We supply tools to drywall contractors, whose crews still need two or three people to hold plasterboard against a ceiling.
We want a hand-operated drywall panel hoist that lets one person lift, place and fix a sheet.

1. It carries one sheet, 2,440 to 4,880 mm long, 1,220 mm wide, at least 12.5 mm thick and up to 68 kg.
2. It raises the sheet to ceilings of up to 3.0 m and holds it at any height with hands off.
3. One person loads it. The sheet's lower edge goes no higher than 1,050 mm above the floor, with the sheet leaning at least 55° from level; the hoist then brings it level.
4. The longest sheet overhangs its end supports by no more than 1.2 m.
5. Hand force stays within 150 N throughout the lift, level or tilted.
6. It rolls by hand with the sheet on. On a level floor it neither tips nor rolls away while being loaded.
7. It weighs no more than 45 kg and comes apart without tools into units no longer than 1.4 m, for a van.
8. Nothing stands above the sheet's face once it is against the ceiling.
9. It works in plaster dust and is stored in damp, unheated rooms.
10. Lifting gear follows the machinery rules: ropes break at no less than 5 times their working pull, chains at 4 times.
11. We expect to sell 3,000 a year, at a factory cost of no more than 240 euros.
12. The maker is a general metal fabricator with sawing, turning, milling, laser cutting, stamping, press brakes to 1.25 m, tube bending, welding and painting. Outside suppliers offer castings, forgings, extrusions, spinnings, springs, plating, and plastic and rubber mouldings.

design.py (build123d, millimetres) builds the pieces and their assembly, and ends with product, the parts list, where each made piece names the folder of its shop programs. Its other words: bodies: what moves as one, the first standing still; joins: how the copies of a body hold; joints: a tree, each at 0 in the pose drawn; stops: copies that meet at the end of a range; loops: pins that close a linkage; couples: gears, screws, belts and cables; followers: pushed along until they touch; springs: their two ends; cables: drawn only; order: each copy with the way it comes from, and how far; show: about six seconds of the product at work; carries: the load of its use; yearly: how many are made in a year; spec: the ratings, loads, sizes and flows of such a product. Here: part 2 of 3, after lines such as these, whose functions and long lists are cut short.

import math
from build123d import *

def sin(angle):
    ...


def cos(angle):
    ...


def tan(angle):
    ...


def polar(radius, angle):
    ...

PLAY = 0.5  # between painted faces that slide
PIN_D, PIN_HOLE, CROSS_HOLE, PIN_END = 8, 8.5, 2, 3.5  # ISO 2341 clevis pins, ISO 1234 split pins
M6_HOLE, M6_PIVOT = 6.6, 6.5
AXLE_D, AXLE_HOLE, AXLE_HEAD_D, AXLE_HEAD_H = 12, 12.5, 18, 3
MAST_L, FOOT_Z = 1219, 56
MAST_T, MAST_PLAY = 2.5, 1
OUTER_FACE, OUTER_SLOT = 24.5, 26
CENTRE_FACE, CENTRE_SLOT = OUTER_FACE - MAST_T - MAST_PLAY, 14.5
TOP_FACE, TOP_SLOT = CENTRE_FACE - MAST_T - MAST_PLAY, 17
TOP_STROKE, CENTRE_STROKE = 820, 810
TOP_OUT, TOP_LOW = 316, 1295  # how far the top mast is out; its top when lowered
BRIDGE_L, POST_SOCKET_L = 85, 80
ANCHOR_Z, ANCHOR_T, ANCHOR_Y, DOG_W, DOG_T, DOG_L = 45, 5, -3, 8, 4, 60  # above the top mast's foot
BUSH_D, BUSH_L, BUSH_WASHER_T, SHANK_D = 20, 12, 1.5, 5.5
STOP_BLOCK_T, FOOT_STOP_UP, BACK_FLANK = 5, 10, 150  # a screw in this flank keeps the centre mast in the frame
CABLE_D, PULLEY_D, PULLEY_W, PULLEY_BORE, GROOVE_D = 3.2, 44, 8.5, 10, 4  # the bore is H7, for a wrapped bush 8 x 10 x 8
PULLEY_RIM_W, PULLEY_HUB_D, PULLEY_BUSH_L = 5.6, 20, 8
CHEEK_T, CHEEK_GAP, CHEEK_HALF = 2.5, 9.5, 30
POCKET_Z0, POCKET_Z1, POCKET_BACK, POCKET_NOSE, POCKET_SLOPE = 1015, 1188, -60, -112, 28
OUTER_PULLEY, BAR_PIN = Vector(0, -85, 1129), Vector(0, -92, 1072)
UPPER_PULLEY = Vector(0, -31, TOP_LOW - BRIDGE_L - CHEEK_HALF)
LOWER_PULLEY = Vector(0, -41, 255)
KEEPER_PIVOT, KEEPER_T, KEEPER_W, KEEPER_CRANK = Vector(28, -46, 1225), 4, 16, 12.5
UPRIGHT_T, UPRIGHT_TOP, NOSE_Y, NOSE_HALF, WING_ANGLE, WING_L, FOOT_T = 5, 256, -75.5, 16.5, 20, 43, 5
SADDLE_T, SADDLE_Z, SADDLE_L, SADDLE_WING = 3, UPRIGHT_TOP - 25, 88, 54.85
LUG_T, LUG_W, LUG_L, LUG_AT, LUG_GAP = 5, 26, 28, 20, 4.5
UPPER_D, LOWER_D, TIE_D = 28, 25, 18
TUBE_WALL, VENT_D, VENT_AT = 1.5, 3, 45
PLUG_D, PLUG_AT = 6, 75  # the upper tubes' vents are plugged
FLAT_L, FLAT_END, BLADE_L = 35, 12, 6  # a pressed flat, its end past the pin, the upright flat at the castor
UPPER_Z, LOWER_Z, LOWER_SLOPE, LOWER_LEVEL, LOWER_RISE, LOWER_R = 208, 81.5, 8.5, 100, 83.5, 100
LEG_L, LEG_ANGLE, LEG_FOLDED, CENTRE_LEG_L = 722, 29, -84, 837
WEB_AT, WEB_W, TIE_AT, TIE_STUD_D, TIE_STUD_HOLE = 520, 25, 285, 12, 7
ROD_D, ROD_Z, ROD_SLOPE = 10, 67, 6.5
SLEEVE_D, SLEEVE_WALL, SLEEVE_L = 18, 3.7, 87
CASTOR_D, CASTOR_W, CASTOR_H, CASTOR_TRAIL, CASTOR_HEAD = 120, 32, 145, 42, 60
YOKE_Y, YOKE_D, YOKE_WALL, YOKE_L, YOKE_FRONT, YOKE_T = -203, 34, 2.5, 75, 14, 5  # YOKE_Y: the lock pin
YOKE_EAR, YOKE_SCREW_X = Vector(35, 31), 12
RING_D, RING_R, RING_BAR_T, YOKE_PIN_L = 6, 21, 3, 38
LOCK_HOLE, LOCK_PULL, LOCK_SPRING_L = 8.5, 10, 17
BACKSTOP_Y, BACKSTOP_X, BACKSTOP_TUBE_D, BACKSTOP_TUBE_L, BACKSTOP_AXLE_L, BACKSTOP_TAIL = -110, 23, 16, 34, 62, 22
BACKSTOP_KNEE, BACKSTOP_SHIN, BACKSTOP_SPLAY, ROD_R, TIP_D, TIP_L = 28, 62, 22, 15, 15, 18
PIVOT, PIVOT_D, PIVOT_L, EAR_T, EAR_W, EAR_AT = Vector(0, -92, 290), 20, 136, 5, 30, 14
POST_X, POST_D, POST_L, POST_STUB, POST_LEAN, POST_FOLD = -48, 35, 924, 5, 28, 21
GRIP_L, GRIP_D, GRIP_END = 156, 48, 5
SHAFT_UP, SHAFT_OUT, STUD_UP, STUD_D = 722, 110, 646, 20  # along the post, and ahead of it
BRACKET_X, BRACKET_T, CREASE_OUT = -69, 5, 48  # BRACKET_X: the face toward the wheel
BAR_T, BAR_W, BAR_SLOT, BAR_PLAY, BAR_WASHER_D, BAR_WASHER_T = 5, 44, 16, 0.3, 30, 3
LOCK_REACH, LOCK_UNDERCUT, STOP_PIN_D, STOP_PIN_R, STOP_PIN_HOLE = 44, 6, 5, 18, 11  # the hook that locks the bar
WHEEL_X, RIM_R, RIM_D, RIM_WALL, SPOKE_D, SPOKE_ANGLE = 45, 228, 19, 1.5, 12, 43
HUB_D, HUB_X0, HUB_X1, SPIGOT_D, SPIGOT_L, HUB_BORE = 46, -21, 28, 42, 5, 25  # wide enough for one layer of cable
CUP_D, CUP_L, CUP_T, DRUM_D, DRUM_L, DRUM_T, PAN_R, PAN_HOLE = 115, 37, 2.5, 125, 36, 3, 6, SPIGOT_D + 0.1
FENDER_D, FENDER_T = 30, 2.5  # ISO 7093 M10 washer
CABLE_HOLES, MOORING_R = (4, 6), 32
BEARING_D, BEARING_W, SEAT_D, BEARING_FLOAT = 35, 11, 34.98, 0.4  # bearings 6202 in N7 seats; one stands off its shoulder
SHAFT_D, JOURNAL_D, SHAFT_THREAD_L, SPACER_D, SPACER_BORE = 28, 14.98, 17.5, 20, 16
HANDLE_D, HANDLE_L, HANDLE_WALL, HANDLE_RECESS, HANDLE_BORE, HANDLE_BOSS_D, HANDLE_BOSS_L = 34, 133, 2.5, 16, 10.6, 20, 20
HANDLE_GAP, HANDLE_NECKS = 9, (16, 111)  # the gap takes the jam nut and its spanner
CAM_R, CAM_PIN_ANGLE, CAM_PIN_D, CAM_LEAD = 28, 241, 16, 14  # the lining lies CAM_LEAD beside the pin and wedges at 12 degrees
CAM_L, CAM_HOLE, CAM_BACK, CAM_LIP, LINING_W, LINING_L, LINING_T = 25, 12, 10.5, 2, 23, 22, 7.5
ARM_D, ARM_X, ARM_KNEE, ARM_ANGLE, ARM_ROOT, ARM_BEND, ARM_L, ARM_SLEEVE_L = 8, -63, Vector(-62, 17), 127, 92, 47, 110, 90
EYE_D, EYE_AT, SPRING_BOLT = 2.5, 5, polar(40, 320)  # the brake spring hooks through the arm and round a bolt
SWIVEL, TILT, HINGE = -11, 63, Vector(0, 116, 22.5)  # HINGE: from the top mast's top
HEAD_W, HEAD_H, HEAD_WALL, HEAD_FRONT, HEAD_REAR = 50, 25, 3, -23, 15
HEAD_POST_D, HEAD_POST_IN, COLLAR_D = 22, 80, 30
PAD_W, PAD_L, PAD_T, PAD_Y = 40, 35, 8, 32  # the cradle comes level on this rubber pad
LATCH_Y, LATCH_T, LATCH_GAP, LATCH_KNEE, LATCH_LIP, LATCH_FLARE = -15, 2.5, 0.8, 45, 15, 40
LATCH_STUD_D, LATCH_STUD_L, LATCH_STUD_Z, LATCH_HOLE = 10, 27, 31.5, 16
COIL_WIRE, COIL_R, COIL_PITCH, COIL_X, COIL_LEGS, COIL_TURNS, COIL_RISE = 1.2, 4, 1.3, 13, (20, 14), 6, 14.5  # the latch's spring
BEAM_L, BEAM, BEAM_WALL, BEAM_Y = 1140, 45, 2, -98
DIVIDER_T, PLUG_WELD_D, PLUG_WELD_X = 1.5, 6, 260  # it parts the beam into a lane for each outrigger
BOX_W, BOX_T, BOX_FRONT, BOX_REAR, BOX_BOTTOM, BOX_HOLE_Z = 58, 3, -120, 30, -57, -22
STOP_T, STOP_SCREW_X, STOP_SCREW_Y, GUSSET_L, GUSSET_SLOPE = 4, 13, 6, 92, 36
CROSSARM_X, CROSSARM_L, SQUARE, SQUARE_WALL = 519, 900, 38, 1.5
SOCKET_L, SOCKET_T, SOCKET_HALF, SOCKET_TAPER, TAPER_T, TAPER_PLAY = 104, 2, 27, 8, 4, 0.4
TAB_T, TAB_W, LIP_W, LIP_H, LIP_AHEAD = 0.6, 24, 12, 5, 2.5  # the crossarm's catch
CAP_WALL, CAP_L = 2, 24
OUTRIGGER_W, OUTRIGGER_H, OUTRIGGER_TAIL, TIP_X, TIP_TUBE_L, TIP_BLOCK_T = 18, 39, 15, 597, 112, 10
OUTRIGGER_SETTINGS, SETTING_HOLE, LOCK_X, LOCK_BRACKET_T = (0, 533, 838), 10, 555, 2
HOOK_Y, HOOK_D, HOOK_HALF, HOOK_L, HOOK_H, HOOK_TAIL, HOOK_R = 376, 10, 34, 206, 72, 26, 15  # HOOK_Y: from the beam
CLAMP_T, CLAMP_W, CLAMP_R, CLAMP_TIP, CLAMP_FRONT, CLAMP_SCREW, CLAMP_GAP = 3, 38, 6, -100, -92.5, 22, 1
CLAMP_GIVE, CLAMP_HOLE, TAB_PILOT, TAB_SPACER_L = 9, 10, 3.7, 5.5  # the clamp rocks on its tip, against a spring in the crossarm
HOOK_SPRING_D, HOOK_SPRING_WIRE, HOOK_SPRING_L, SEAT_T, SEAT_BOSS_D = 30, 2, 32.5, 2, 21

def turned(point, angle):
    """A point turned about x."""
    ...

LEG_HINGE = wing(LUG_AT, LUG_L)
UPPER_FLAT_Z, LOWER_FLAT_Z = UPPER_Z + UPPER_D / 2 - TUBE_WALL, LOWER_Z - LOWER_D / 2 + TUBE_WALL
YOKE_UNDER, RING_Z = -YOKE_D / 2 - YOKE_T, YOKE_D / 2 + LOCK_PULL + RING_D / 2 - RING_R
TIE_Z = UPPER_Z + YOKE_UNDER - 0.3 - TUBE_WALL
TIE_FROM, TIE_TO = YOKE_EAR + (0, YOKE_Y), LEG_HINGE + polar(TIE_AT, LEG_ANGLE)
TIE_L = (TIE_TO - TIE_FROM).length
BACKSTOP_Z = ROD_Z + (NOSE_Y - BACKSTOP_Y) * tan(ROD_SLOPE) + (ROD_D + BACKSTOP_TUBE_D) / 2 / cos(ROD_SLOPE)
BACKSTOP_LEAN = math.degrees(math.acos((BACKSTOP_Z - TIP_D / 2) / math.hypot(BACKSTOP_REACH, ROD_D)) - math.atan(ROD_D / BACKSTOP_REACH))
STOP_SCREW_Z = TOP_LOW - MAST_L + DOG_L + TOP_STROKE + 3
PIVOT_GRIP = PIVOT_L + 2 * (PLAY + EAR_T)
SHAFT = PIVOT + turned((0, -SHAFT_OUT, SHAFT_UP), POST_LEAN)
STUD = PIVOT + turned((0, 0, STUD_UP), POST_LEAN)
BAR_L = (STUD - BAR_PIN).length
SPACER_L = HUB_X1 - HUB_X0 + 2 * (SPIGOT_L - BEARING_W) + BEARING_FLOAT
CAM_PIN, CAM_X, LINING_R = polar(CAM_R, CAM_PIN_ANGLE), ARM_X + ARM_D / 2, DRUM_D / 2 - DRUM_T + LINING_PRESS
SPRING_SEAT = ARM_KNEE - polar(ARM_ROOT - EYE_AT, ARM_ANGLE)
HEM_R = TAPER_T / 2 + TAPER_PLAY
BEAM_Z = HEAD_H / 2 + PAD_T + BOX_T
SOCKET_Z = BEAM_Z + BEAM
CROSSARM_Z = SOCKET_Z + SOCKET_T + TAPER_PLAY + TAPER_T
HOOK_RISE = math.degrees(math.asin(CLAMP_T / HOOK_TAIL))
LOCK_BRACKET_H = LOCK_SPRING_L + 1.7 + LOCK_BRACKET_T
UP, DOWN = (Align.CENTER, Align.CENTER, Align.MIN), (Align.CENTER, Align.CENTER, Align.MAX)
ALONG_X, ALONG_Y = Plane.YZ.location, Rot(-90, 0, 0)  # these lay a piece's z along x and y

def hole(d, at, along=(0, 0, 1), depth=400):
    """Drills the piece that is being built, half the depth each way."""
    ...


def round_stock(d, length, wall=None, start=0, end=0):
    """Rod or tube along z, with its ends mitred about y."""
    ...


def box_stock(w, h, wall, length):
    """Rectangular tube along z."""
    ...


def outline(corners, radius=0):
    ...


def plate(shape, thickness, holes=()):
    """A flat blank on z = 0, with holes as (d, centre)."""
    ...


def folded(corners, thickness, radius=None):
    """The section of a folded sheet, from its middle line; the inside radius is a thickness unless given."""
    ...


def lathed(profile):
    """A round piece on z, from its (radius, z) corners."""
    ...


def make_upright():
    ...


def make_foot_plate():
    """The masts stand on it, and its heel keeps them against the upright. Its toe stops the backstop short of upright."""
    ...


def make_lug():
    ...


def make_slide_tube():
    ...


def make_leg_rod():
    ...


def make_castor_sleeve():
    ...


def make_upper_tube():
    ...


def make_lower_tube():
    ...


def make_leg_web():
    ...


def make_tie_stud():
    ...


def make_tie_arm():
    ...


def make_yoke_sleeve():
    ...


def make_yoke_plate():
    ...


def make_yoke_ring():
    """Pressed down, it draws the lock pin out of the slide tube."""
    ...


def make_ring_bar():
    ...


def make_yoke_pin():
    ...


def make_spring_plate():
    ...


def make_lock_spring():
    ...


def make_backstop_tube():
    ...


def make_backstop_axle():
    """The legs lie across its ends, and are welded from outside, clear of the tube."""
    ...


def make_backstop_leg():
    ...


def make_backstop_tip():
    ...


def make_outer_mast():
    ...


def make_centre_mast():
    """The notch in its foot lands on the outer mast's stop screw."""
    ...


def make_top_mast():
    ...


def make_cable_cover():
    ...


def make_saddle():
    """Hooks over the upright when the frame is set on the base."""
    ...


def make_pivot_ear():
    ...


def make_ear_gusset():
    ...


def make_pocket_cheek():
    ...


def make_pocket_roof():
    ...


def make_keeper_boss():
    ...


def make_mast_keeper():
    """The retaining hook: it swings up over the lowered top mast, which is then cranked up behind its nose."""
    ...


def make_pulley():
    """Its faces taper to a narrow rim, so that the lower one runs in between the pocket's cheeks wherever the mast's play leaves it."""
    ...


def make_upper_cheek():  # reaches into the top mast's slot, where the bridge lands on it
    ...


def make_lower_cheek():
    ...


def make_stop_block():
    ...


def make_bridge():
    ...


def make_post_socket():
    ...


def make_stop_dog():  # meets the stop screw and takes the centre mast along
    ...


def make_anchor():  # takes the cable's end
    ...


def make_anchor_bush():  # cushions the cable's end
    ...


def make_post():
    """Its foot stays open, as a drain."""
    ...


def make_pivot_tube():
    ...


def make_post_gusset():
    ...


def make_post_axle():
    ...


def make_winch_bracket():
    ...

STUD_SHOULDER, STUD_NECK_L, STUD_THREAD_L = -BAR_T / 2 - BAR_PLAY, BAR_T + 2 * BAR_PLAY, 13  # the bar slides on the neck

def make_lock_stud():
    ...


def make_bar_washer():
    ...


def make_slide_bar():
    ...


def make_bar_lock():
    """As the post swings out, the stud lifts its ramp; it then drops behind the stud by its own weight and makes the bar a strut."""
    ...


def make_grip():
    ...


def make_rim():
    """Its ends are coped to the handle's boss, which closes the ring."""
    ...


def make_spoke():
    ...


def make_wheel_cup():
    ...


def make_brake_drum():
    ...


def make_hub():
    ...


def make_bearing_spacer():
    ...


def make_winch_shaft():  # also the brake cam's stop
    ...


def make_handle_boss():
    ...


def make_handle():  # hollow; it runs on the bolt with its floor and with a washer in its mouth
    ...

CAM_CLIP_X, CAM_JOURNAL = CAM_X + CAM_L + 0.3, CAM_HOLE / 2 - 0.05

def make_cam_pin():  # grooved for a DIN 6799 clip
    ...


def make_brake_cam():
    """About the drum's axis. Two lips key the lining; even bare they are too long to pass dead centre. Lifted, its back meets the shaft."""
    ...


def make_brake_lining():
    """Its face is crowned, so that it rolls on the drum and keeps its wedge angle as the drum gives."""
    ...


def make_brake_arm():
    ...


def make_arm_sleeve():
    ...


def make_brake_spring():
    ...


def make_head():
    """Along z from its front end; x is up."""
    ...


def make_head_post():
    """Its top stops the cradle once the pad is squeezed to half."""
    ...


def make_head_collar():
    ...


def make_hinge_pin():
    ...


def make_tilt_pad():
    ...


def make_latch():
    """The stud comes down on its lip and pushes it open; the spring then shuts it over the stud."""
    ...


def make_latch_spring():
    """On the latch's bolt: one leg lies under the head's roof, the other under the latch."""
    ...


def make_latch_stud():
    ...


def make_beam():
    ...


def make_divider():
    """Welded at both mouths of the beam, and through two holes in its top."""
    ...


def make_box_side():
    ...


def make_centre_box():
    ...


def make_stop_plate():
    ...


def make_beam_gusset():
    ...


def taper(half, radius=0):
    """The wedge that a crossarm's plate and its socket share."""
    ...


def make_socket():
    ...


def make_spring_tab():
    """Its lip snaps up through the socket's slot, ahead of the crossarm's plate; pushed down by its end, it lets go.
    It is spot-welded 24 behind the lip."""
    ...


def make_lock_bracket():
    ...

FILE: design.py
LOCK_PIN_PROFILE = [(0, -11.5), (3, -11.5), (4, -10.5), (4, 0.95), (3, 0.95), (3, 1.7), (4, 1.7), (4, LOCK_BRACKET_H), (6, LOCK_BRACKET_H),
                    (6, LOCK_BRACKET_H + 4), (9, LOCK_BRACKET_H + 4), (9, LOCK_BRACKET_H + 7), (0, LOCK_BRACKET_H + 7)]


def make_lock_pin():
    return lathed(LOCK_PIN_PROFILE)  # grooved for a DIN 6799 clip


def make_lock_sleeve():  # inside the spring; it ends the pin's pull
    return round_stock(10, LOCK_SPRING_L - LOCK_PULL, 0.9)


def make_tail_stop():
    """The far outrigger's tail meets it when that is pushed home."""
    end = OUTRIGGER_TAIL + 1.5
    with BuildPart() as stop:
        with BuildSketch(Plane.XZ):
            add(folded([(-14, -1.5), (end, -1.5), (end, 30)], 3))
        extrude(amount=9, both=True)
    return stop.part


def make_outrigger():
    """Along z from its tail."""
    tail = BEAM_L / 2 + OUTRIGGER_TAIL
    with BuildPart() as outrigger:
        add(box_stock(OUTRIGGER_W, OUTRIGGER_H, SQUARE_WALL, tail + TIP_X + SQUARE / 2))
        for setting in OUTRIGGER_SETTINGS:
            hole(SETTING_HOLE, (OUTRIGGER_W / 2, 0, tail + LOCK_X - setting), (1, 0, 0), 8)
    return outrigger.part


def make_tip_block():
    return plate(Rectangle(30, 12), TIP_BLOCK_T)


def make_tip_tube():
    return box_stock(SQUARE, SQUARE, SQUARE_WALL, TIP_TUBE_L)


def make_crossarm():
    with BuildPart() as crossarm:
        add(Pos(0, 0, -CROSSARM_L / 2) * box_stock(SQUARE, SQUARE, SQUARE_WALL, CROSSARM_L))
        for d, y in ((TAB_PILOT, CLAMP_FRONT), (CLAMP_HOLE, CLAMP_SCREW)):
            hole(d, (0, SQUARE / 2, HOOK_Y + y), (0, 1, 0), 10)
    return crossarm.part


def make_taper_plate():
    """It wedges in the socket's hems, just past the spring tab's lip."""
    return plate(taper(SOCKET_HALF + math.sqrt(HEM_R**2 - (TAPER_T / 2) ** 2), 3), TAPER_T)


def make_end_cap():
    bore, deep = SQUARE - 0.8 + 2 * (CAP_L - CAP_WALL) * tan(0.5), CAP_L - CAP_WALL
    with BuildPart() as cap:
        with BuildSketch(Plane.XY.offset(-deep)):
            RectangleRounded(bore + 2 * CAP_WALL, bore + 2 * CAP_WALL, 2.5 + CAP_WALL)
        extrude(amount=CAP_L, taper=1)
        fillet(cap.faces().sort_by(Axis.Z)[-1].edges(), 1.5)
        with BuildSketch(Plane.XY.offset(-deep)):
            RectangleRounded(bore, bore, 2.5)
        extrude(amount=deep, taper=0.5, mode=Mode.SUBTRACT)
        fillet(cap.faces().filter_by(Plane.XY).sort_by(Axis.Z)[1].edges(), 0.5)
    return cap.part


def make_hook():
    """Its bow leans over the sheet's edge, so that a leaning sheet doesn't rock the clamp."""
    heel = Vector(HOOK_HALF, HOOK_L)
    top = heel + (0, 0, HOOK_H - HOOK_HALF)
    with BuildPart() as hook:
        with BuildLine() as path:
            FilletPolyline((HOOK_HALF, -HOOK_TAIL - HOOK_D, 0), heel, top, radius=HOOK_R)
            mirror(about=Plane.YZ)
            ThreePointArc(top, (0, HOOK_L, HOOK_H), (-top.X, top.Y, top.Z))
        with BuildSketch(Plane((HOOK_HALF, -HOOK_TAIL - HOOK_D, 0), z_dir=(0, 1, 0))):
            Circle(HOOK_D / 2)
        sweep(path=path.wire())
    return hook.part


def make_hook_rod():
    return round_stock(HOOK_D, 2 * HOOK_HALF - HOOK_D)


def clamp_section(front, rear):
    middle = CLAMP_T / 2
    ridge = HOOK_D - CLAMP_R + (CLAMP_R + middle) / cos(45)
    return folded([(front, middle), (middle - ridge, middle), (0, ridge), (ridge - middle - CLAMP_GAP, middle + CLAMP_GAP), (rear, middle + CLAMP_GAP)], CLAMP_T, CLAMP_R)


def make_hook_clamp():
    """z = 0 lies on the crossarm, and the vee holds the hook's rod. At the ceiling it rocks until the bow is below the sheet's face."""
    wide, rear = HOOK_HALF - HOOK_D / 2 - 1, CLAMP_SCREW + 9
    with BuildPart() as clamp:
        with BuildSketch(Plane.YZ):
            add(clamp_section(CLAMP_TIP, rear))
        extrude(amount=HOOK_HALF, both=True)
        half = [(8, CLAMP_TIP), (8, CLAMP_FRONT + 8), (CLAMP_W / 2, CLAMP_FRONT + 8), (CLAMP_W / 2, -HOOK_TAIL - 16),
                (wide, -HOOK_TAIL), (wide, CLAMP_SCREW - 4), (CLAMP_W / 2, rear)]
        extrude(outline(half + [(-x, y) for x, y in reversed(half)], 3), amount=20, both=True, mode=Mode.INTERSECT)
        hole(PIN_HOLE, (0, CLAMP_FRONT, 0))
        hole(M6_HOLE, (0, CLAMP_SCREW, 0))
    return clamp.part


def make_hook_spring():
    return round_stock(HOOK_SPRING_D, HOOK_SPRING_L, HOOK_SPRING_WIRE)


SEAT_BOSS_L = HOOK_SPRING_L + SQUARE_WALL - ((CLAMP_SCREW - CLAMP_TIP + SEAT_BOSS_D / 2) * sin(CLAMP_GIVE) + SQUARE_WALL) / cos(CLAMP_GIVE)
SEAT_PROFILE = [(0, SEAT_BOSS_L), (SEAT_BOSS_D / 2, SEAT_BOSS_L), (SEAT_BOSS_D / 2, 0), (HOOK_SPRING_D / 2 + 0.5, 0), (HOOK_SPRING_D / 2 + 0.5, -SEAT_T), (0, -SEAT_T)]


def make_spring_seat():  # the clamp screw's nut; its boss ends the clamp's travel on the crossarm's wall
    with BuildPart() as seat:
        add(lathed(SEAT_PROFILE))
        hole(6, (0, 0, 0))
    return seat.part


# ---- Bought parts

THREADS = {5: (8, 4.7), 6: (10, 5.2), 8: (13, 6.8), 10: (16, 8.4), 12: (18, 10.8)}  # across flats, nut height


def make_screw(d, length, head_d, head_h, hexagon=False, socket=0):
    with BuildPart() as screw:
        with BuildSketch():
            RegularPolygon(head_d / 2, 6, major_radius=False) if hexagon else Circle(head_d / 2)
        extrude(amount=head_h)
        if not hexagon:
            fillet(screw.edges().sort_by(Axis.Z)[-1], head_h * (0.1 if socket else 0.5))
            with BuildSketch(Plane.XY.offset(head_h)):
                if socket:
                    RegularPolygon(socket / 2, 6, major_radius=False)
                else:
                    Rectangle(d, d / 5)
                    Rectangle(d / 5, d)
            extrude(amount=-head_h / 2, mode=Mode.SUBTRACT)
        Cylinder(d / 2, length, align=DOWN)
    return screw.part


def make_nut(d, collar=0):
    flats, height = THREADS[d]
    with BuildPart() as nut:
        with BuildSketch():
            RegularPolygon(flats / 2, 6, major_radius=False)
        extrude(amount=height)
        if collar:
            with Locations((0, 0, height)):
                Cone(0.47 * flats, 0.4 * flats, collar, align=UP)
        hole(d, (0, 0, 0))
    return nut.part


def make_washer(bore, d, thickness):
    return plate(Circle(d / 2), thickness, [(bore, (0, 0))])


def make_vent_plug():
    shank, barb = PLUG_D / 2 - 0.05, TUBE_WALL + 0.6
    return lathed([(0, -2.5), (3, -2.5), (5, -1), (5, 0), (shank, 0), (shank, barb), (shank + 0.4, barb), (shank - 0.3, 5), (shank - 0.9, 5), (shank - 0.9, -1), (0, -1)])


def make_e_clip(groove, d, thickness):  # DIN 6799
    with BuildSketch() as shape:
        Circle(d / 2)
        Circle(groove / 2, mode=Mode.SUBTRACT)
        Rectangle(0.88 * groove, d, align=(Align.CENTER, Align.MIN), mode=Mode.SUBTRACT)
    return plate(shape.sketch, thickness)


def make_clevis_pin(length):
    with BuildPart() as pin:
        Cylinder(PIN_D / 2, length, align=DOWN)
        Cylinder(7, 3, align=UP)
        chamfer([pin.edges().filter_by(GeomType.CIRCLE).sort_by(Axis.Z)[i] for i in (0, -1)], 1)
        hole(CROSS_HOLE, (0, 0, PIN_END - length), (0, 1, 0))
    return pin.part


def make_split_pin(d, pin_d):
    """Half-round wire, along y through its pin's middle, with the legs opened."""
    root, knee, eye = Vector(0.02, -pin_d / 2), Vector(0.02, -pin_d / 2 - 0.6 * d), d / 2 + 0.1
    with BuildPart() as pin:
        with BuildLine() as leg:
            FilletPolyline((0.02, pin_d / 2 + d / 2), knee, knee + polar(4 * d, -30), radius=d)
        with BuildSketch(Plane(root + (0, pin_d + d / 2), x_dir=(1, 0, 0), z_dir=(0, -1, 0))):
            Circle(d / 2)
            Rectangle(d, d, align=(Align.MAX, Align.CENTER), mode=Mode.SUBTRACT)
        sweep(path=leg.line)
        mirror(about=Plane.YZ)
        with Locations((0, pin_d / 2 + 1.3 * d, 0)):
            Torus(eye + d / 4, d / 4)
    return pin.part


def make_axle_cap():
    with BuildPart() as cap:
        Cylinder(11.5, 8.5, align=UP)
        fillet(cap.edges().sort_by(Axis.Z)[-1], 6)
        Cylinder(AXLE_D / 2, 6.5, align=UP, mode=Mode.SUBTRACT)
    return cap.part

def make_cable_stop():
    return lathed([(CABLE_D / 2, -10), (6, -10), (6, 0), (SHANK_D / 2, 0), (SHANK_D / 2, 5), (CABLE_D / 2, 5)])


def make_rope_clip():  # DIN 741; the rope runs along z and is doubled back under the U-bolt
    leg, crown, saddle = 4.5, 2.5 - 1.5 * CABLE_D, CABLE_D / 2 + 6
    with BuildPart() as clip:
        with BuildLine(Plane.XY.offset(5)) as path:
            Line((-leg, saddle + 5), (-leg, crown))
            CenterArc((0, crown), leg, 180, 180)
            Line((leg, crown), (leg, saddle + 5))
        with BuildSketch(Plane((-leg, saddle + 5, 5), z_dir=(0, 1, 0))):
            Circle(2)
        sweep(path=path.line)
        with BuildSketch(Plane((0, saddle, 5), x_dir=(1, 0, 0), z_dir=(0, 1, 0))):
            SlotOverall(21, 10)
        extrude(amount=-6)
        with BuildSketch(Plane((0, saddle, 5), x_dir=(1, 0, 0), z_dir=(0, 1, 0))), GridLocations(2 * leg, 0, 2, 1):
            RegularPolygon(3.5, 6, major_radius=False)
        extrude(amount=3.2)
    return clip.part


def make_castor_stem():
    with BuildPart() as stem:
        Cylinder(CASTOR_HEAD / 2 - 4, 8, align=DOWN)
        fillet(stem.edges().sort_by(Axis.Z)[-1], 5)
        Cylinder(6, 14, align=DOWN)
        with Locations((0, 0, -13.4)):
            Cylinder(9, 2, align=DOWN)
        Cylinder(5, SLEEVE_L + 16, align=UP)
    return stem.part


CASTOR_AXLE = Vector(CASTOR_TRAIL, 0, CASTOR_D / 2 - CASTOR_H)


def make_castor_fork():
    top, inside = -8.2, CASTOR_W + 4
    with BuildPart() as fork:
        with BuildSketch(Plane.XZ):
            add(outline([(-CASTOR_HEAD / 2 + 5, top - 3), (CASTOR_TRAIL + 8, top - 14), (CASTOR_TRAIL + 10, CASTOR_AXLE.Z - 12), (CASTOR_TRAIL - 6, CASTOR_AXLE.Z - 12)], 5))
        extrude(amount=inside / 2 + 3, both=True)
        with Locations((0, 0, top - 17)):
            Box(200, inside, 120, align=DOWN, mode=Mode.SUBTRACT)
        with Locations((0, 0, top)):
            Cylinder(CASTOR_HEAD / 2, 9, align=DOWN)
        hole(12.2, (0, 0, 0), depth=40)
        hole(20, (0, 0, top - 17), depth=24)
        with Locations(Pos(CASTOR_AXLE) * ALONG_Y):
            Cylinder(4, inside + 6)
        for s in (-1, 1):
            with Locations(Pos(CASTOR_AXLE) * Rot(s * 90, 0, 0) * Pos(0, 0, inside / 2 + 3)):
                Cylinder(7, 4, align=UP)
        hole(6, (CASTOR_TRAIL - 2, 0, -38), (0, 1, 0))
    return fork.part

def make_castor_wheel():
    with BuildPart() as wheel:
        Cylinder(CASTOR_D / 2, CASTOR_W)
        fillet(wheel.edges().filter_by(GeomType.CIRCLE), 7)
        for s in (-1, 1):
            hole(0.7 * CASTOR_D, (0, 0, s * CASTOR_W / 2), depth=8)
        Cylinder(10, CASTOR_W + 3.6)
        hole(8.2, (0, 0, 0))
    return wheel.part


# ---- Where the units stand

SIDES = (1, -1)
FLIP = Rot(180, 0, 0)
LEGS = [Pos(s * LEG_HINGE.X, LEG_HINGE.Y) * Rot(0, 0, 90 - s * (90 - LEG_ANGLE)) for s in SIDES]
TIE_ANGLE = math.degrees(math.atan2((TIE_TO - TIE_FROM).Y, (TIE_TO - TIE_FROM).X))
TIES = [Pos(s * TIE_FROM.X, TIE_FROM.Y, TIE_Z) * Rot(0, 0, 90 - s * (90 - TIE_ANGLE)) for s in SIDES]
HINGES = [Pos(s * LEG_HINGE.X, LEG_HINGE.Y, z) * Rot(0, 0, 90 - s * (90 + WING_ANGLE)) for s in SIDES for z in (LOWER_FLAT_Z, UPPER_FLAT_Z)]
CASTOR_SPOTS = [(0, -CENTRE_LEG_L, 0)] + [(leg * Pos(LEG_L)).position for leg in LEGS]
CASTORS = [Pos(spot) * Pos(0, 0, CASTOR_H) * Rot(0, 0, turn) for spot, turn in zip(CASTOR_SPOTS, (45, 25, 35))]
YOKE = Pos(0, YOKE_Y, UPPER_Z)
BACKSTOP = Pos(0, BACKSTOP_Y, BACKSTOP_Z) * Rot(-BACKSTOP_LEAN, 0, 0)
BACKSTOP_LEGS = [BACKSTOP * Pos(0, -ROD_D) * Rot(0, 0, turn) * Pos(BACKSTOP_X) for turn in (0, 180)]
TOP = Pos(0, 0, TOP_LOW + TOP_OUT)
ANCHOR = TOP * Pos(0, 0, ANCHOR_Z - MAST_L)
CABLE_END = ANCHOR * Pos(0, ANCHOR_Y, -BUSH_L - BUSH_WASHER_T)
POST = Pos(PIVOT) * Rot(POST_LEAN, 0, 0)
WINCH = Pos(SHAFT) * ALONG_X
BAR = Pos(BAR_PIN) * ALONG_X * Rot(0, 0, math.degrees(math.atan2((STUD - BAR_PIN).Z, (STUD - BAR_PIN).Y)))
BAR_LOCK = BAR * Pos(BAR_L + LOCK_REACH, 0, STUD_SHOULDER - BAR_T) * Rot(0, 0, 180)
HANDLE_TURN = SPOKE_ANGLE + 8  # clear of the spoke's weld
HANDLE = WINCH * Pos(polar(RIM_R, HANDLE_TURN)) * Pos(0, 0, WHEEL_X + HANDLE_BOSS_L / 2)
CAM = WINCH * Pos(0, 0, CAM_X) * Rot(0, 0, CAM_PIN_ANGLE - CAM_LEAD)
ARM = WINCH * Pos(ARM_KNEE.X, ARM_KNEE.Y, ARM_X) * Rot(0, 0, ARM_ANGLE)
MOORING = WINCH * Pos(0, MOORING_R, HUB_X1 + CUP_T)
SPRING_ENDS = [(WINCH * Pos(p.X, p.Y, ARM_X)).position for p in (SPRING_BOLT, SPRING_SEAT)]
HEAD = TOP * Rot(0, 0, SWIVEL)
LATCH = HEAD * Pos(0, LATCH_Y, HINGE.Z)
LATCH_COIL = LATCH * Pos(COIL_X) * ALONG_X * Rot(0, 0, 90 + COIL_RISE)
CRADLE = HEAD * Pos(HINGE) * Rot(-TILT, 0, 0)
BEAM_ENDS = [CRADLE * Pos(0, BEAM_Y, BEAM_Z + BEAM / 2) * Rot(0, 0, turn) for turn in (0, 180)]
LOCKS = [end * Pos(LOCK_X, BEAM / 2) * ALONG_Y for end in BEAM_ENDS]
OUTRIGGERS = [end * Pos(0, (BEAM / 2 - BEAM_WALL + DIVIDER_T / 2) / 2) for end in BEAM_ENDS]
TIPS = [end * Pos(TIP_X, 0, OUTRIGGER_H / 2 + TIP_BLOCK_T + SQUARE / 2) * ALONG_Y for end in BEAM_ENDS]
SOCKETS = [CRADLE * Pos(s * CROSSARM_X, BEAM_Y, SOCKET_Z) for s in SIDES]
CROSSARMS = [CRADLE * Pos(s * CROSSARM_X, BEAM_Y, CROSSARM_Z + SQUARE / 2) * ALONG_Y for s in SIDES]
CLAMPS = [CRADLE * Pos(s * CROSSARM_X, BEAM_Y + HOOK_Y, CROSSARM_Z) * Rot(0, 180, 0) for s in SIDES]
SEATS = [clamp * Pos(0, CLAMP_SCREW, -SQUARE_WALL - HOOK_SPRING_L) for clamp in CLAMPS]
HOOKS = [clamp * Pos(0, 0, HOOK_D / 2) * Rot(0, 180, 0) * Rot(HOOK_RISE, 0, 0) for clamp in CLAMPS]

LUG_PINS = [hinge * Pos(0, 0, LUG_GAP / 2 + LUG_T + PLAY) for hinge in HINGES]  # the clevis pins stand in the middle of their end play
MAST_PINS = [Pos(p) * Pos(-CHEEK_GAP / 2 - CHEEK_T - PLAY) * Rot(0, -90, 0) * Rot(0, 0, -90) for p in (OUTER_PULLEY, BAR_PIN, UPPER_PULLEY, LOWER_PULLEY)]
YOKE_PINS = [tie * Pos(0, 0, TUBE_WALL + 0.3 + YOKE_T + PLAY) for tie in TIES]
TIE_STUDS = [leg * Pos(TIE_AT, 0, TIE_Z + TUBE_WALL + 0.3) * FLIP for leg in LEGS]
POST_AXLE = Pos(PIVOT) * Pos(-PIVOT_GRIP / 2) * Rot(0, -90, 0)
HINGE_PIN = CRADLE * Pos(-BOX_W / 2) * Rot(0, -90, 0)
FOOT_STOP = Pos(0, 0, FOOT_Z + FOOT_STOP_UP) * Rot(0, 0, BACK_FLANK) * Pos(OUTER_FACE) * Rot(0, 90, 0)
MAST_STOP = Pos(0, MAST_T - CENTRE_FACE, STOP_SCREW_Z) * Rot(90, 0, 0)
PULLEYS = [Pos(p) * ALONG_X for p in (OUTER_PULLEY, UPPER_PULLEY, LOWER_PULLEY)]
KEEPER = Pos(KEEPER_PIVOT)

if __name__ == "__main__":
    lug, sleeve, spoke, pulley, cap, rod = make_lug(), make_castor_sleeve(), make_spoke(), make_pulley(), make_end_cap(), make_hook_rod()
    pin, split_pin, spring = make_clevis_pin(20), make_split_pin(1.75, PIN_D), make_lock_spring()
    halves = (Pos(), Rot(0, 180, 0))
    cheeks = [ALONG_X * Pos(0, 0, z) for z in (CHEEK_GAP / 2, -CHEEK_GAP / 2 - CHEEK_T)]
    bearings = [WINCH * Pos(0, 0, x) for x in (HUB_X0 - SPIGOT_L, HUB_X0 - SPIGOT_L + BEARING_W + SPACER_L)]
    stop_screws = [CRADLE * Pos(s * STOP_SCREW_X, STOP_SCREW_Y, BOX_BOTTOM) for s in SIDES]
    gusset = Pos(0, BEAM_Y + BEAM / 2 - 4, BEAM_Z) * Rot(-GUSSET_SLOPE, 0, 0)
    assembly = Compound(children=[
        Pos(0, 0, FOOT_Z) * make_upright(),  # Upright-1
        Pos(0, 0, FOOT_Z) * make_foot_plate(),  # Foot plate-1
        *[hinge * Pos(0, 0, z) * lug for hinge in HINGES for z in (-LUG_GAP / 2 - LUG_T, LUG_GAP / 2)],  # Lug
        Pos(0, NOSE_Y, UPPER_Z) * Rot(0, 0, -90) * make_slide_tube(),  # Slide tube-1
        Pos(0, NOSE_Y, ROD_Z) * Rot(90 - ROD_SLOPE, 0, 0) * Rot(0, 0, 90) * make_leg_rod(),  # Leg rod-1
        *[castor * sleeve for castor in CASTORS],  # Castor sleeve
        *[leg * Pos(-FLAT_END, 0, UPPER_Z) * make_upper_tube() for leg in LEGS],  # Upper tube
        *[leg * Pos(-FLAT_END, 0, LOWER_Z) * make_lower_tube() for leg in LEGS],  # Lower tube
        *[leg * Pos(PLUG_AT - FLAT_END, 0, UPPER_Z - UPPER_D / 2) * make_vent_plug() for leg in LEGS],  # Vent plug
        *[leg * Pos(WEB_AT, 2.5, UPPER_Z - UPPER_D / 2) * Rot(90, 0, 0) * make_leg_web() for leg in LEGS],  # Leg web
        *[place * make_tie_stud() for place in TIE_STUDS],  # Tie stud
        *[tie * Pos(-FLAT_END) * make_tie_arm() for tie in TIES],  # Tie arm
        YOKE * Pos(0, -YOKE_FRONT) * ALONG_Y * make_yoke_sleeve(),  # Yoke sleeve-1
        YOKE * Pos(0, 0, YOKE_UNDER) * make_yoke_plate(),  # Yoke plate-1
        YOKE * make_yoke_ring(),  # Yoke ring-1
        YOKE * Pos(0, 0, YOKE_UNDER - RING_BAR_T) * make_ring_bar(),  # Ring bar-1
        YOKE * Pos(0, 0, -8) * make_yoke_pin(),  # Yoke pin-1
        YOKE * Pos(0, 0, YOKE_UNDER - 23) * make_spring_plate(),  # Spring plate-1
        *[YOKE * Pos(s * YOKE_SCREW_X, 0, YOKE_UNDER - 20) * round_stock(10, 20, 2.35) for s in SIDES],  # Yoke spacer
        *[YOKE * Pos(s * YOKE_SCREW_X, 0, YOKE_UNDER - 23) * FLIP * make_screw(5, 30, 9.5, 3.7) for s in SIDES],  # Yoke screw
        *[place * spring for place in [YOKE * Pos(0, 0, YOKE_UNDER - 20)] + [lock * Pos(0, 0, 1.7) for lock in LOCKS]],  # Lock spring
        BACKSTOP * ALONG_X * Pos(0, 0, -BACKSTOP_TUBE_L / 2) * make_backstop_tube(),  # Backstop tube-1
        BACKSTOP * ALONG_X * Pos(0, 0, -BACKSTOP_AXLE_L / 2) * make_backstop_axle(),  # Backstop axle-1
        *[leg * make_backstop_leg() for leg in BACKSTOP_LEGS],  # Backstop leg
        *[leg * Pos(0, 0, -BACKSTOP_KNEE) * Rot(0, 180 - BACKSTOP_SPLAY, 0) * Pos(0, 0, BACKSTOP_SHIN) * make_backstop_tip() for leg in BACKSTOP_LEGS],  # Backstop tip
        *[castor * make_castor_stem() for castor in CASTORS],  # Castor stem
        *[castor * make_castor_fork() for castor in CASTORS],  # Castor fork
        *[castor * Pos(CASTOR_AXLE) * ALONG_Y * make_castor_wheel() for castor in CASTORS],  # Castor wheel
        *[castor * Pos(0, 0, SLEEVE_L) * make_washer(10.5, 20, 2) for castor in CASTORS],  # Castor washer
        *[castor * Pos(0, 0, SLEEVE_L + 2) * make_nut(10, 3) for castor in CASTORS],  # Castor nut
        *[place * pin for place in LUG_PINS + MAST_PINS],  # Clevis pin
        *[place * make_clevis_pin(16) for place in YOKE_PINS],  # Tie pin
        *[place * split_pin for place in [p * Pos(0, 0, PIN_END - 20) for p in LUG_PINS + MAST_PINS] + [p * Pos(0, 0, PIN_END - 16) for p in YOKE_PINS]
          + [p * Pos(0, 0, TIE_STUD_HOLE) for p in TIE_STUDS]],  # Split pin
        *[tie * Pos(x, 0, -TUBE_WALL - PLAY - 1.6) * make_washer(8.4, 16, 1.6) for x in (0, TIE_L) for tie in TIES],  # Tie washer
        Pos(0, 0, FOOT_Z) * make_outer_mast(),  # Outer mast-1
        Pos(0, 0, FOOT_Z) * make_cable_cover(),  # Cable cover-1
        Pos(0, 0, SADDLE_Z) * make_saddle(),  # Saddle-1
        *[Pos(0, 0, PIVOT.Z) * half * make_pivot_ear() for half in halves],  # Pivot ear
        *[Pos(0, 0, PIVOT.Z) * half * Pos(0, 0, -2) * make_ear_gusset() for half in halves],  # Ear gusset
        *[Pos(0, 0, POCKET_Z0) * place * make_pocket_cheek() for place in cheeks],  # Pocket cheek
        Pos(0, POCKET_BACK - 11, POCKET_Z1 - 1) * Rot(90 + POCKET_SLOPE, 0, 0) * Pos(0, -CHEEK_T / 2) * make_pocket_roof(),  # Pocket roof-1
        KEEPER * Rot(0, -90, 0) * Rot(0, 0, 90) * make_keeper_boss(),  # Keeper boss-1
        KEEPER * Pos(KEEPER_T / 2) * make_mast_keeper(),  # Mast keeper-1
        KEEPER * Pos(KEEPER_T + 0.1) * ALONG_X * make_washer(6.4, 12, 0.5),  # Wave washer-1
        KEEPER * Pos(KEEPER_T + 0.7) * ALONG_X * make_screw(6, 12, 12, 4.6),  # Keeper screw-1
        Pos(0, 0, FOOT_Z) * make_centre_mast(),  # Centre mast-1
        *[Pos(0, 0, UPPER_PULLEY.Z) * place * make_upper_cheek() for place in cheeks],  # Upper cheek
        *[Pos(0, 0, LOWER_PULLEY.Z) * place * make_lower_cheek() for place in cheeks],  # Lower cheek
        *[place * make_stop_block() for place in (MAST_STOP, FOOT_STOP)],  # Stop block
        MAST_STOP * Pos(0, 0, STOP_BLOCK_T) * make_screw(6, 10, 10, 6, socket=5),  # Mast stop screw-1
        FOOT_STOP * Pos(0, 0, STOP_BLOCK_T) * make_screw(6, 16, 10, 6, socket=5),  # Foot stop screw-1
        *[place * pulley for place in PULLEYS],  # Pulley

        *[place * Pos(0, 0, -PULLEY_BUSH_L / 2) * make_washer(PIN_D + 0.05, PULLEY_BORE, PULLEY_BUSH_L) for place in PULLEYS],  # Pulley bush
        TOP * Pos(0, 0, -MAST_L) * make_top_mast(),  # Top mast-1
        TOP * Pos(0, MAST_T - TOP_FACE, -BRIDGE_L / 2) * Rot(90, 0, 0) * make_bridge(),  # Bridge-1
        TOP * Pos(0, 0, -POST_SOCKET_L) * make_post_socket(),  # Post socket-1
        ANCHOR * make_anchor(),  # Anchor-1
        ANCHOR * Pos(0, ANCHOR_Y, -BUSH_L) * make_anchor_bush(),  # Anchor bush-1
        CABLE_END * make_washer(6.4, BUSH_D, BUSH_WASHER_T),  # Anchor washer-1
        TOP * Pos(0, DOG_T / 2 - TOP_FACE, -MAST_L) * make_stop_dog(),  # Stop dog-1
        CABLE_END * make_cable_stop(),  # Cable stop-1
        MOORING * make_rope_clip(),  # Rope clip-1
        POST * Pos(POST_X) * make_post(),  # Post-1
        POST * Pos(-PIVOT_L / 2) * ALONG_X * make_pivot_tube(),  # Pivot tube-1
        POST * Pos(POST_X + POST_D / 2, 1.5, PIVOT_D / 2) * Rot(90, 0, 0) * make_post_gusset(),  # Post gusset-1
        POST * Pos(0, 0, SHAFT_UP) * make_winch_bracket(),  # Winch bracket-1

        POST * Pos(POST_X, 0, POST_L + GRIP_END - GRIP_L) * make_grip(),  # Grip-1
        POST_AXLE * make_post_axle(),  # Post axle-1
        HINGE_PIN * make_hinge_pin(),  # Hinge pin-1
        *[place * FLIP * Pos(0, 0, grip + 0.3) * make_axle_cap() for place, grip in ((POST_AXLE, PIVOT_GRIP), (HINGE_PIN, BOX_W))],  # Axle cap
        BAR * Pos(0, 0, -BAR_T / 2) * make_slide_bar(),  # Slide bar-1
        BAR * Pos(BAR_L, 0, STUD_SHOULDER) * make_lock_stud(),  # Lock stud-1
        BAR * Pos(BAR_L, 0, -STUD_SHOULDER) * make_bar_washer(),  # Bar washer-1
        BAR_LOCK * make_bar_lock(),  # Bar lock-1
        BAR_LOCK * Pos(STOP_PIN_R) * round_stock(STOP_PIN_D, 2 * BAR_T, 1),  # Stop pin-1
        BAR_LOCK * Pos(0, 0, -BAR_PLAY) * FLIP * make_screw(8, 25, 13, 5.3, hexagon=True),  # Lock bolt-1
        *[BAR * place * make_nut(8, 2.4) for place in (Pos(BAR_L, 0, BAR_WASHER_T - STUD_SHOULDER), Pos(BAR_L + LOCK_REACH, 0, BAR_T / 2))],  # Lock nut
        WINCH * make_winch_shaft(),  # Winch shaft-1
        bearings[1] * Pos(0, 0, BEARING_W) * make_washer(13, 20, 2),  # Shaft washer-1
        bearings[1] * Pos(0, 0, BEARING_W + 2) * make_nut(12, 3.6),  # Shaft nut-1
        *[place * round_stock(21.4, BEARING_W, 3.2) for place in bearings],  # Bearing inner
        *[place * round_stock(BEARING_D, BEARING_W, 6.7) for place in bearings],  # Bearing outer
        bearings[0] * Pos(0, 0, BEARING_W) * make_bearing_spacer(),  # Bearing spacer-1
        WINCH * Pos(0, 0, (HUB_X0 + HUB_X1) / 2) * make_hub(),  # Hub-1
        WINCH * Pos(0, 0, HUB_X0) * FLIP * make_brake_drum(),  # Brake drum-1
        WINCH * Pos(0, 0, HUB_X1) * make_wheel_cup(),  # Wheel cup-1
        *[WINCH * Rot(0, 0, SPOKE_ANGLE + turn) * Pos(CUP_D / 2, 0, WHEEL_X) * ALONG_X * spoke for turn in range(0, 360, 90)],  # Spoke
        WINCH * Pos(0, 0, WHEEL_X) * make_rim(),  # Rim-1
        HANDLE * Pos(0, 0, -HANDLE_BOSS_L) * make_handle_boss(),  # Handle boss-1
        HANDLE * make_nut(10),  # Handle nut-1
        HANDLE * Pos(0, 0, HANDLE_GAP) * make_handle(),  # Handle-1
        HANDLE * Pos(0, 0, HANDLE_GAP) * make_washer(10.5, FENDER_D, FENDER_T),  # Handle washer-1
        HANDLE * Pos(0, 0, HANDLE_GAP + HANDLE_L - HANDLE_RECESS + PLAY) * make_screw(10, 140, 16, 10, socket=8),  # Handle bolt-1
        CAM * make_brake_cam(),  # Brake cam-1
        CAM * Pos(LINING_R - LINING_T, 0, CAM_L - LINING_L / 2) * ALONG_X * make_brake_lining(),  # Brake lining-1
        ARM * make_brake_arm(),  # Brake arm-1
        ARM * Rot(0, 0, ARM_BEND) * Pos(ARM_L - ARM_SLEEVE_L) * ALONG_X * make_arm_sleeve(),  # Arm sleeve-1
        WINCH * Pos(CAM_PIN) * make_cam_pin(),  # Cam pin-1
        WINCH * Pos(CAM_PIN.X, CAM_PIN.Y, CAM_CLIP_X) * make_e_clip(9, 18.5, 1.1),  # Cam clip-1
        WINCH * Pos(SPRING_BOLT.X, SPRING_BOLT.Y, BRACKET_X + 11.5) * make_screw(6, 25, 10, 4, hexagon=True),  # Spring bolt-1
        Plane(SPRING_ENDS[0], z_dir=SPRING_ENDS[1] - SPRING_ENDS[0]).location * Pos(0, 0, 4) * make_brake_spring(),  # Brake spring-1
        HEAD * Pos(0, HEAD_FRONT, HINGE.Z) * ALONG_Y * Rot(0, 0, -90) * make_head(),  # Head-1
        HEAD * Pos(0, 0, -HEAD_POST_IN) * make_head_post(),  # Head post-1
        HEAD * make_head_collar(),  # Head collar-1
        HEAD * Pos(0, PAD_Y, HINGE.Z + HEAD_H / 2) * make_tilt_pad(),  # Tilt pad-1
        LATCH * make_latch(),  # Latch-1
        LATCH_COIL * make_latch_spring(),  # Latch spring-1
        LATCH * Pos(-HEAD_W / 2 - 0.7 - LATCH_T) * Rot(0, -90, 0) * make_screw(6, 65, 10, 4, hexagon=True),  # Latch bolt-1
        BEAM_ENDS[0] * ALONG_X * make_beam(),  # Beam-1
        BEAM_ENDS[0] * Pos(0, DIVIDER_T / 2, PLAY / 2) * Rot(90, 0, 0) * make_divider(),  # Divider-1
        CRADLE * make_centre_box(),  # Centre box-1
        *[CRADLE * Pos(x) * ALONG_X * make_box_side() for x in (BOX_W / 2 - BOX_T, -BOX_W / 2)],  # Box side
        CRADLE * Pos(0, 0, BOX_BOTTOM - STOP_T) * make_stop_plate(),  # Stop plate-1
        *[place * Pos(0, 0, -STOP_T) * FLIP * make_screw(6, 16, 10, 4, hexagon=True) for place in stop_screws],  # Stop bolt
        *[CRADLE * gusset * place * make_beam_gusset() for place in (Pos(BOX_W / 2, 0, -3), Pos(-BOX_W / 2) * Rot(0, 180, 0))],  # Beam gusset
        CRADLE * Pos(0, BEAM_Y - BEAM / 2, LATCH_STUD_Z) * Rot(90, 0, 0) * make_latch_stud(),  # Latch stud-1
        *[place * make_socket() for place in SOCKETS],  # Socket
        *[place * Pos(0, -SOCKET_L / 2) * make_spring_tab() for place in SOCKETS],  # Spring tab
        *[lock * make_lock_bracket() for lock in LOCKS],  # Lock bracket
        *[lock * make_lock_pin() for lock in LOCKS],  # Lock pin
        *[lock * Pos(0, 0, 1) * make_e_clip(6, 12, 0.7) for lock in LOCKS],  # Lock clip
        *[lock * Pos(0, 0, 1.7) * make_lock_sleeve() for lock in LOCKS],  # Lock sleeve
        *[end * Pos(BEAM_L / 2, -BEAM / 4, -BEAM / 2) * make_tail_stop() for end in BEAM_ENDS],  # Tail stop
        *[place * Pos(-BEAM_L / 2 - OUTRIGGER_TAIL) * ALONG_X * make_outrigger() for place in OUTRIGGERS],  # Outrigger
        *[place * Pos(TIP_X, 0, OUTRIGGER_H / 2) * make_tip_block() for place in OUTRIGGERS],  # Tip block
        *[place * Pos(0, 0, -TIP_TUBE_L / 2) * make_tip_tube() for place in TIPS],  # Tip tube
        *[place * make_crossarm() for place in CROSSARMS],  # Crossarm
        *[place * Pos(0, -LIP_AHEAD, SOCKET_T + TAPER_PLAY) * make_taper_plate() for place in SOCKETS],  # Taper plate
        *[tube * end * Pos(0, 0, length / 2) * cap for tubes, length in ((CROSSARMS, CROSSARM_L), (TIPS, TIP_TUBE_L)) for tube in tubes for end in (Pos(), FLIP)],  # End cap
        *[place * make_hook() for place in HOOKS],  # Hook
        *[place * Pos(HOOK_D / 2 - HOOK_HALF, y) * ALONG_X * rod for place in HOOKS for y in (0, -HOOK_TAIL)],  # Hook rod
        *[place * make_hook_clamp() for place in CLAMPS],  # Hook clamp
        *[place * Pos(0, CLAMP_FRONT) * make_washer(5, 7, TAB_SPACER_L) for place in CLAMPS],  # Tab spacer
        *[place * Pos(0, CLAMP_FRONT, TAB_SPACER_L) * make_screw(4.8, 13, 11.5, 3.5) for place in CLAMPS],  # Tab screw
        *[place * Pos(0, CLAMP_SCREW, CLAMP_GAP + CLAMP_T) * make_screw(6, 35, 12, 4.6) for place in CLAMPS],  # Clamp screw
        *[place * make_hook_spring() for place in SEATS],  # Hook spring
        *[place * make_spring_seat() for place in SEATS],  # Spring seat
        *[place * make_nut(6, 1.8) for place in [p * Pos(0, 0, BOX_T) for p in stop_screws]
          + [LATCH * Pos(HEAD_W / 2 + 1 + LATCH_T) * ALONG_X, WINCH * Pos(SPRING_BOLT.X, SPRING_BOLT.Y, BRACKET_X - BRACKET_T) * FLIP]],  # Nut
    ])

# ---- The product

PAINT, BLACK, ZINC, RUBBER, PLASTIC = "#d9d9d6 paint", "black paint", "zinc steel", "black rubber", "black plastic"
S235, S355, FREE = "mild steel S235", "structural steel S355", "free-cutting steel 11SMnPb30"
X, Y, Z = Vector(1, 0, 0), Vector(0, 1, 0), Vector(0, 0, 1)


def made(names, material, finish, **more):
    return {name: {"folder": name.lower().replace(" ", "_"), "material": material, "finish": finish, **more} for name in names.split(", ")}


def thread(d, pitch, start, end, male=False):
    return {"threads": [{"male": male, "d": d, "pitch": pitch, "from": start, "to": end}]}


def unit(name, grams, material="mild steel", finish=ZINC, **more):
    return {"bought": name, "material": material, "finish": finish, "grams": grams, **more}


def at(place, *point):
    return (place * Pos(*point or (0, 0, 0))).position


def way(place, *direction):
    return at(place, *direction) - place.position


def copies(text):
    """'Lug-1 2, Upright' stands for Lug-1, Lug-2 and Upright-1."""
    parts = [entry.partition("-") for entry in text.split(", ")]
    return [f"{name}-{number}" for name, _, numbers in parts for number in numbers.split() or "1"]


def put(text, source=None, travel=60, **more):
    names = [text] if text[0] == "@" else copies(text)
    return {"put": names, **({"from": source, "travel": travel} if source else {}), **more}


def group(name, *steps):
    return {"group": name, "steps": list(steps)}


def joined(kind, piece, others):
    return [[copies(piece)[0], other, kind] for other in copies(others)]


def joint(name, kind, on, moves, place, axis, limits=None, **more):
    return {"name": name, "type": kind, "on": on, "moves": moves, "at": place.position, "axis": way(place, *axis), **({"range": limits} if limits else {}), **more}


def stop(name, value, text):
    return {"joint": name, "at": value, "between": copies(text)}


def over(body, centre, radius, angles, shift=0):
    """The cable's points round a pulley or the hub, at angles from +y toward +z."""
    sense = math.copysign(1, angles[1] - angles[0])
    return [[body, centre + turned((shift * i, radius, 0), angle), turned((0, 0, sense), angle)] for i, angle in enumerate(angles)]


CASTOR = "swivel castor 120 x 32, stem M10 x 100, 100 kg"
PITCH_R, WOUND_R = PULLEY_D / 2 - GROOVE_D + CABLE_D / 2, (HUB_D + CABLE_D) / 2
LIFT_RATIO = math.pi * WOUND_R / 180  # mm of cable a degree
LIFT_RANGE = [-TOP_OUT, TOP_STROKE + CENTRE_STROKE - TOP_OUT]
BRAKE_LIFT = CAM_LEAD - math.degrees(math.acos((SHAFT_D / 2 + CAM_BACK) / CAM_R))
KEEPER_RANGE, LATCH_OPEN, HOOK_FOLD, BACKSTOP_RAISED = [-82.8, 74], 60, 141.4, -235.9
PAIR, RATED_LOAD = (1, 2), 670  # N: one sheet of 68 kg
SHEET_EDGE = HOOK_D / 2 + SQUARE + 12.7 / 2 - HOOK_L * sin(HOOK_RISE)  # where a 12.7 mm sheet stands in a hook

pieces = {
    **made("Upright, Foot plate, Lug, Slide tube, Leg rod, Castor sleeve, Upper tube, Lower tube, Leg web, Tie stud, Tie arm, Yoke sleeve, Yoke plate, Yoke ring, "
           "Ring bar, Yoke pin, Backstop tube, Backstop axle, Backstop leg, Outer mast, Cable cover, Saddle, Pivot ear, Ear gusset, Pocket cheek, Pocket roof, Keeper boss, "
           "Mast keeper, Centre mast, Upper cheek, Lower cheek, Stop block, Top mast, Bridge, Post socket, Anchor, Stop dog, Post, Pivot tube, Post gusset, "
           "Lock stud, Slide bar, Hub, Wheel cup, Spoke, Rim, Handle boss, Brake cam, Brake arm, Head, Head collar, Latch, Beam, Divider, Centre box, "
           "Box side, Beam gusset, Latch stud, Socket, Lock bracket, Tail stop, Crossarm, Taper plate", S235, PAINT),
    **made("Head post, Winch bracket, Winch shaft, Cam pin, Brake drum", S355, PAINT),
    **made("Outrigger, Tip block, Tip tube", S235, BLACK),
    **made("Spring plate, Post axle, Hinge pin, Bar washer, Bar lock, Bearing spacer, Lock sleeve, Stop plate", S235, ZINC),
    **made("Hook, Hook rod, Hook clamp", S355, ZINC),
    **made("Pulley, Lock pin, Spring seat", FREE, ZINC),
    **made("Lock spring, Brake spring, Latch spring, Hook spring", "spring steel", "blackened steel"),
    **made("Spring tab", "stainless spring steel 301", PAINT, flexible=True),

    **made("Grip, Backstop tip, Anchor bush, Arm sleeve", "rubber NR", RUBBER),
    **made("End cap", "TPE", PLASTIC),
    **made("Handle", "PP", PLASTIC),
    **made("Tilt pad", "rubber NR", "light grey rubber"),
    **made("Brake lining", "bakelite", "dark brown plastic"),
    **{name: {"bought": size} for name, size in {
        "Yoke screw": "ISO7045 M5x30", "Castor washer": "ISO7089 M10", "Castor nut": "ISO7040 M10", "Tie washer": "ISO7089 M8", "Wave washer": "DIN137 M6",
        "Lock bolt": "ISO4017 M8x25", "Lock nut": "ISO7040 M8",
        "Shaft nut": "ISO7040 M12", "Bearing inner": "BEARING 6202", "Bearing outer": "BEARING 6202", "Handle nut": "ISO4032 M10",
        "Spring bolt": "ISO4017 M6x25", "Latch bolt": "ISO4017 M6x65", "Stop bolt": "ISO4017 M6x16", "Lock clip": "DIN6799 6",
        "Cam clip": "DIN6799 9", "Nut": "ISO7040 M6"}.items()},
    "Handle bolt": {"bought": "ISO4762 M10x140", "finish": "blackened steel"},
    "Mast stop screw": unit("socket cap screw ISO 4762 M6 x 10, 8.8, nylon locking patch", 5, **thread(6, 1, [0, 0, 0], [0, 0, -10], True)),
    "Foot stop screw": unit("socket cap screw ISO 4762 M6 x 16, 8.8, nylon locking patch", 6, **thread(6, 1, [0, 0, 0], [0, 0, -16], True)),
    "Keeper screw": unit("pan head screw ISO 7045 M6 x 12, nylon locking patch", 4, **thread(6, 1, [0, 0, 0], [0, 0, -12], True)),
    "Clamp screw": unit("pan head screw ISO 7045 M6 x 35, nylon locking patch", 9, **thread(6, 1, [0, 0, 0], [0, 0, -35], True)),
    "Tab screw": unit("flanged pan head tapping screw DIN 968 4.8 x 13", 3, **thread(4.8, -1.6, [0, 0, 0], [0, 0, -13], True)),
    "Stop pin": unit("slotted spring pin ISO 8752 5 x 10", 1, "spring steel", "blackened steel"),
    "Tab spacer": unit("steel spacer sleeve 5 x 7 x 5.5", 1),
    "Pulley bush": unit("wrapped composite bush 8 x 10 x 8", 1.7, "mild steel strip with sintered bronze and PTFE lining", "tin-plated steel"),
    "Vent plug": unit("snap-in plastic hole plug for a 6 mm hole", 0.3, "LDPE", PLASTIC),
    "Rope clip": unit("wire rope clip DIN 741, 3 mm", 14),
    "Castor stem": unit(CASTOR, 150, **thread(10, 1.5, [0, 0, SLEEVE_L - 10], [0, 0, SLEEVE_L + 16], True)),
    "Castor fork": unit(CASTOR, 250),
    "Castor wheel": unit(CASTOR, 330, "rubber", RUBBER),
    "Clevis pin": unit("clevis pin ISO2341 B 8 x 20, 2 mm cross hole, zinc-plated", 11),
    "Tie pin": unit("clevis pin ISO2341 B 8 x 16, 2 mm cross hole, zinc-plated", 10),
    "Split pin": unit("opened split pin ISO1234 2 x 16, in 8 mm pin, zinc-plated steel", 0.4, flexible=True),
    "Axle cap": unit("capped push-on retaining clip for 12 mm rod", 3),
    "Yoke spacer": unit("aluminium round spacer M5 x 20, plain, outside 10", 3, "aluminium", "aluminium"),
    "Shaft washer": unit("small washer ISO 7092 M12, 13 x 20 x 2", 3),
    "Handle washer": unit("fender washer 10.5 x 30 x 2.5", 12),
    "Anchor washer": unit("fender washer 6.4 x 20 x 1.5", 3),
    "Cable stop": unit("swaged button stop with shank, for 3.2 mm wire rope", 8),
}
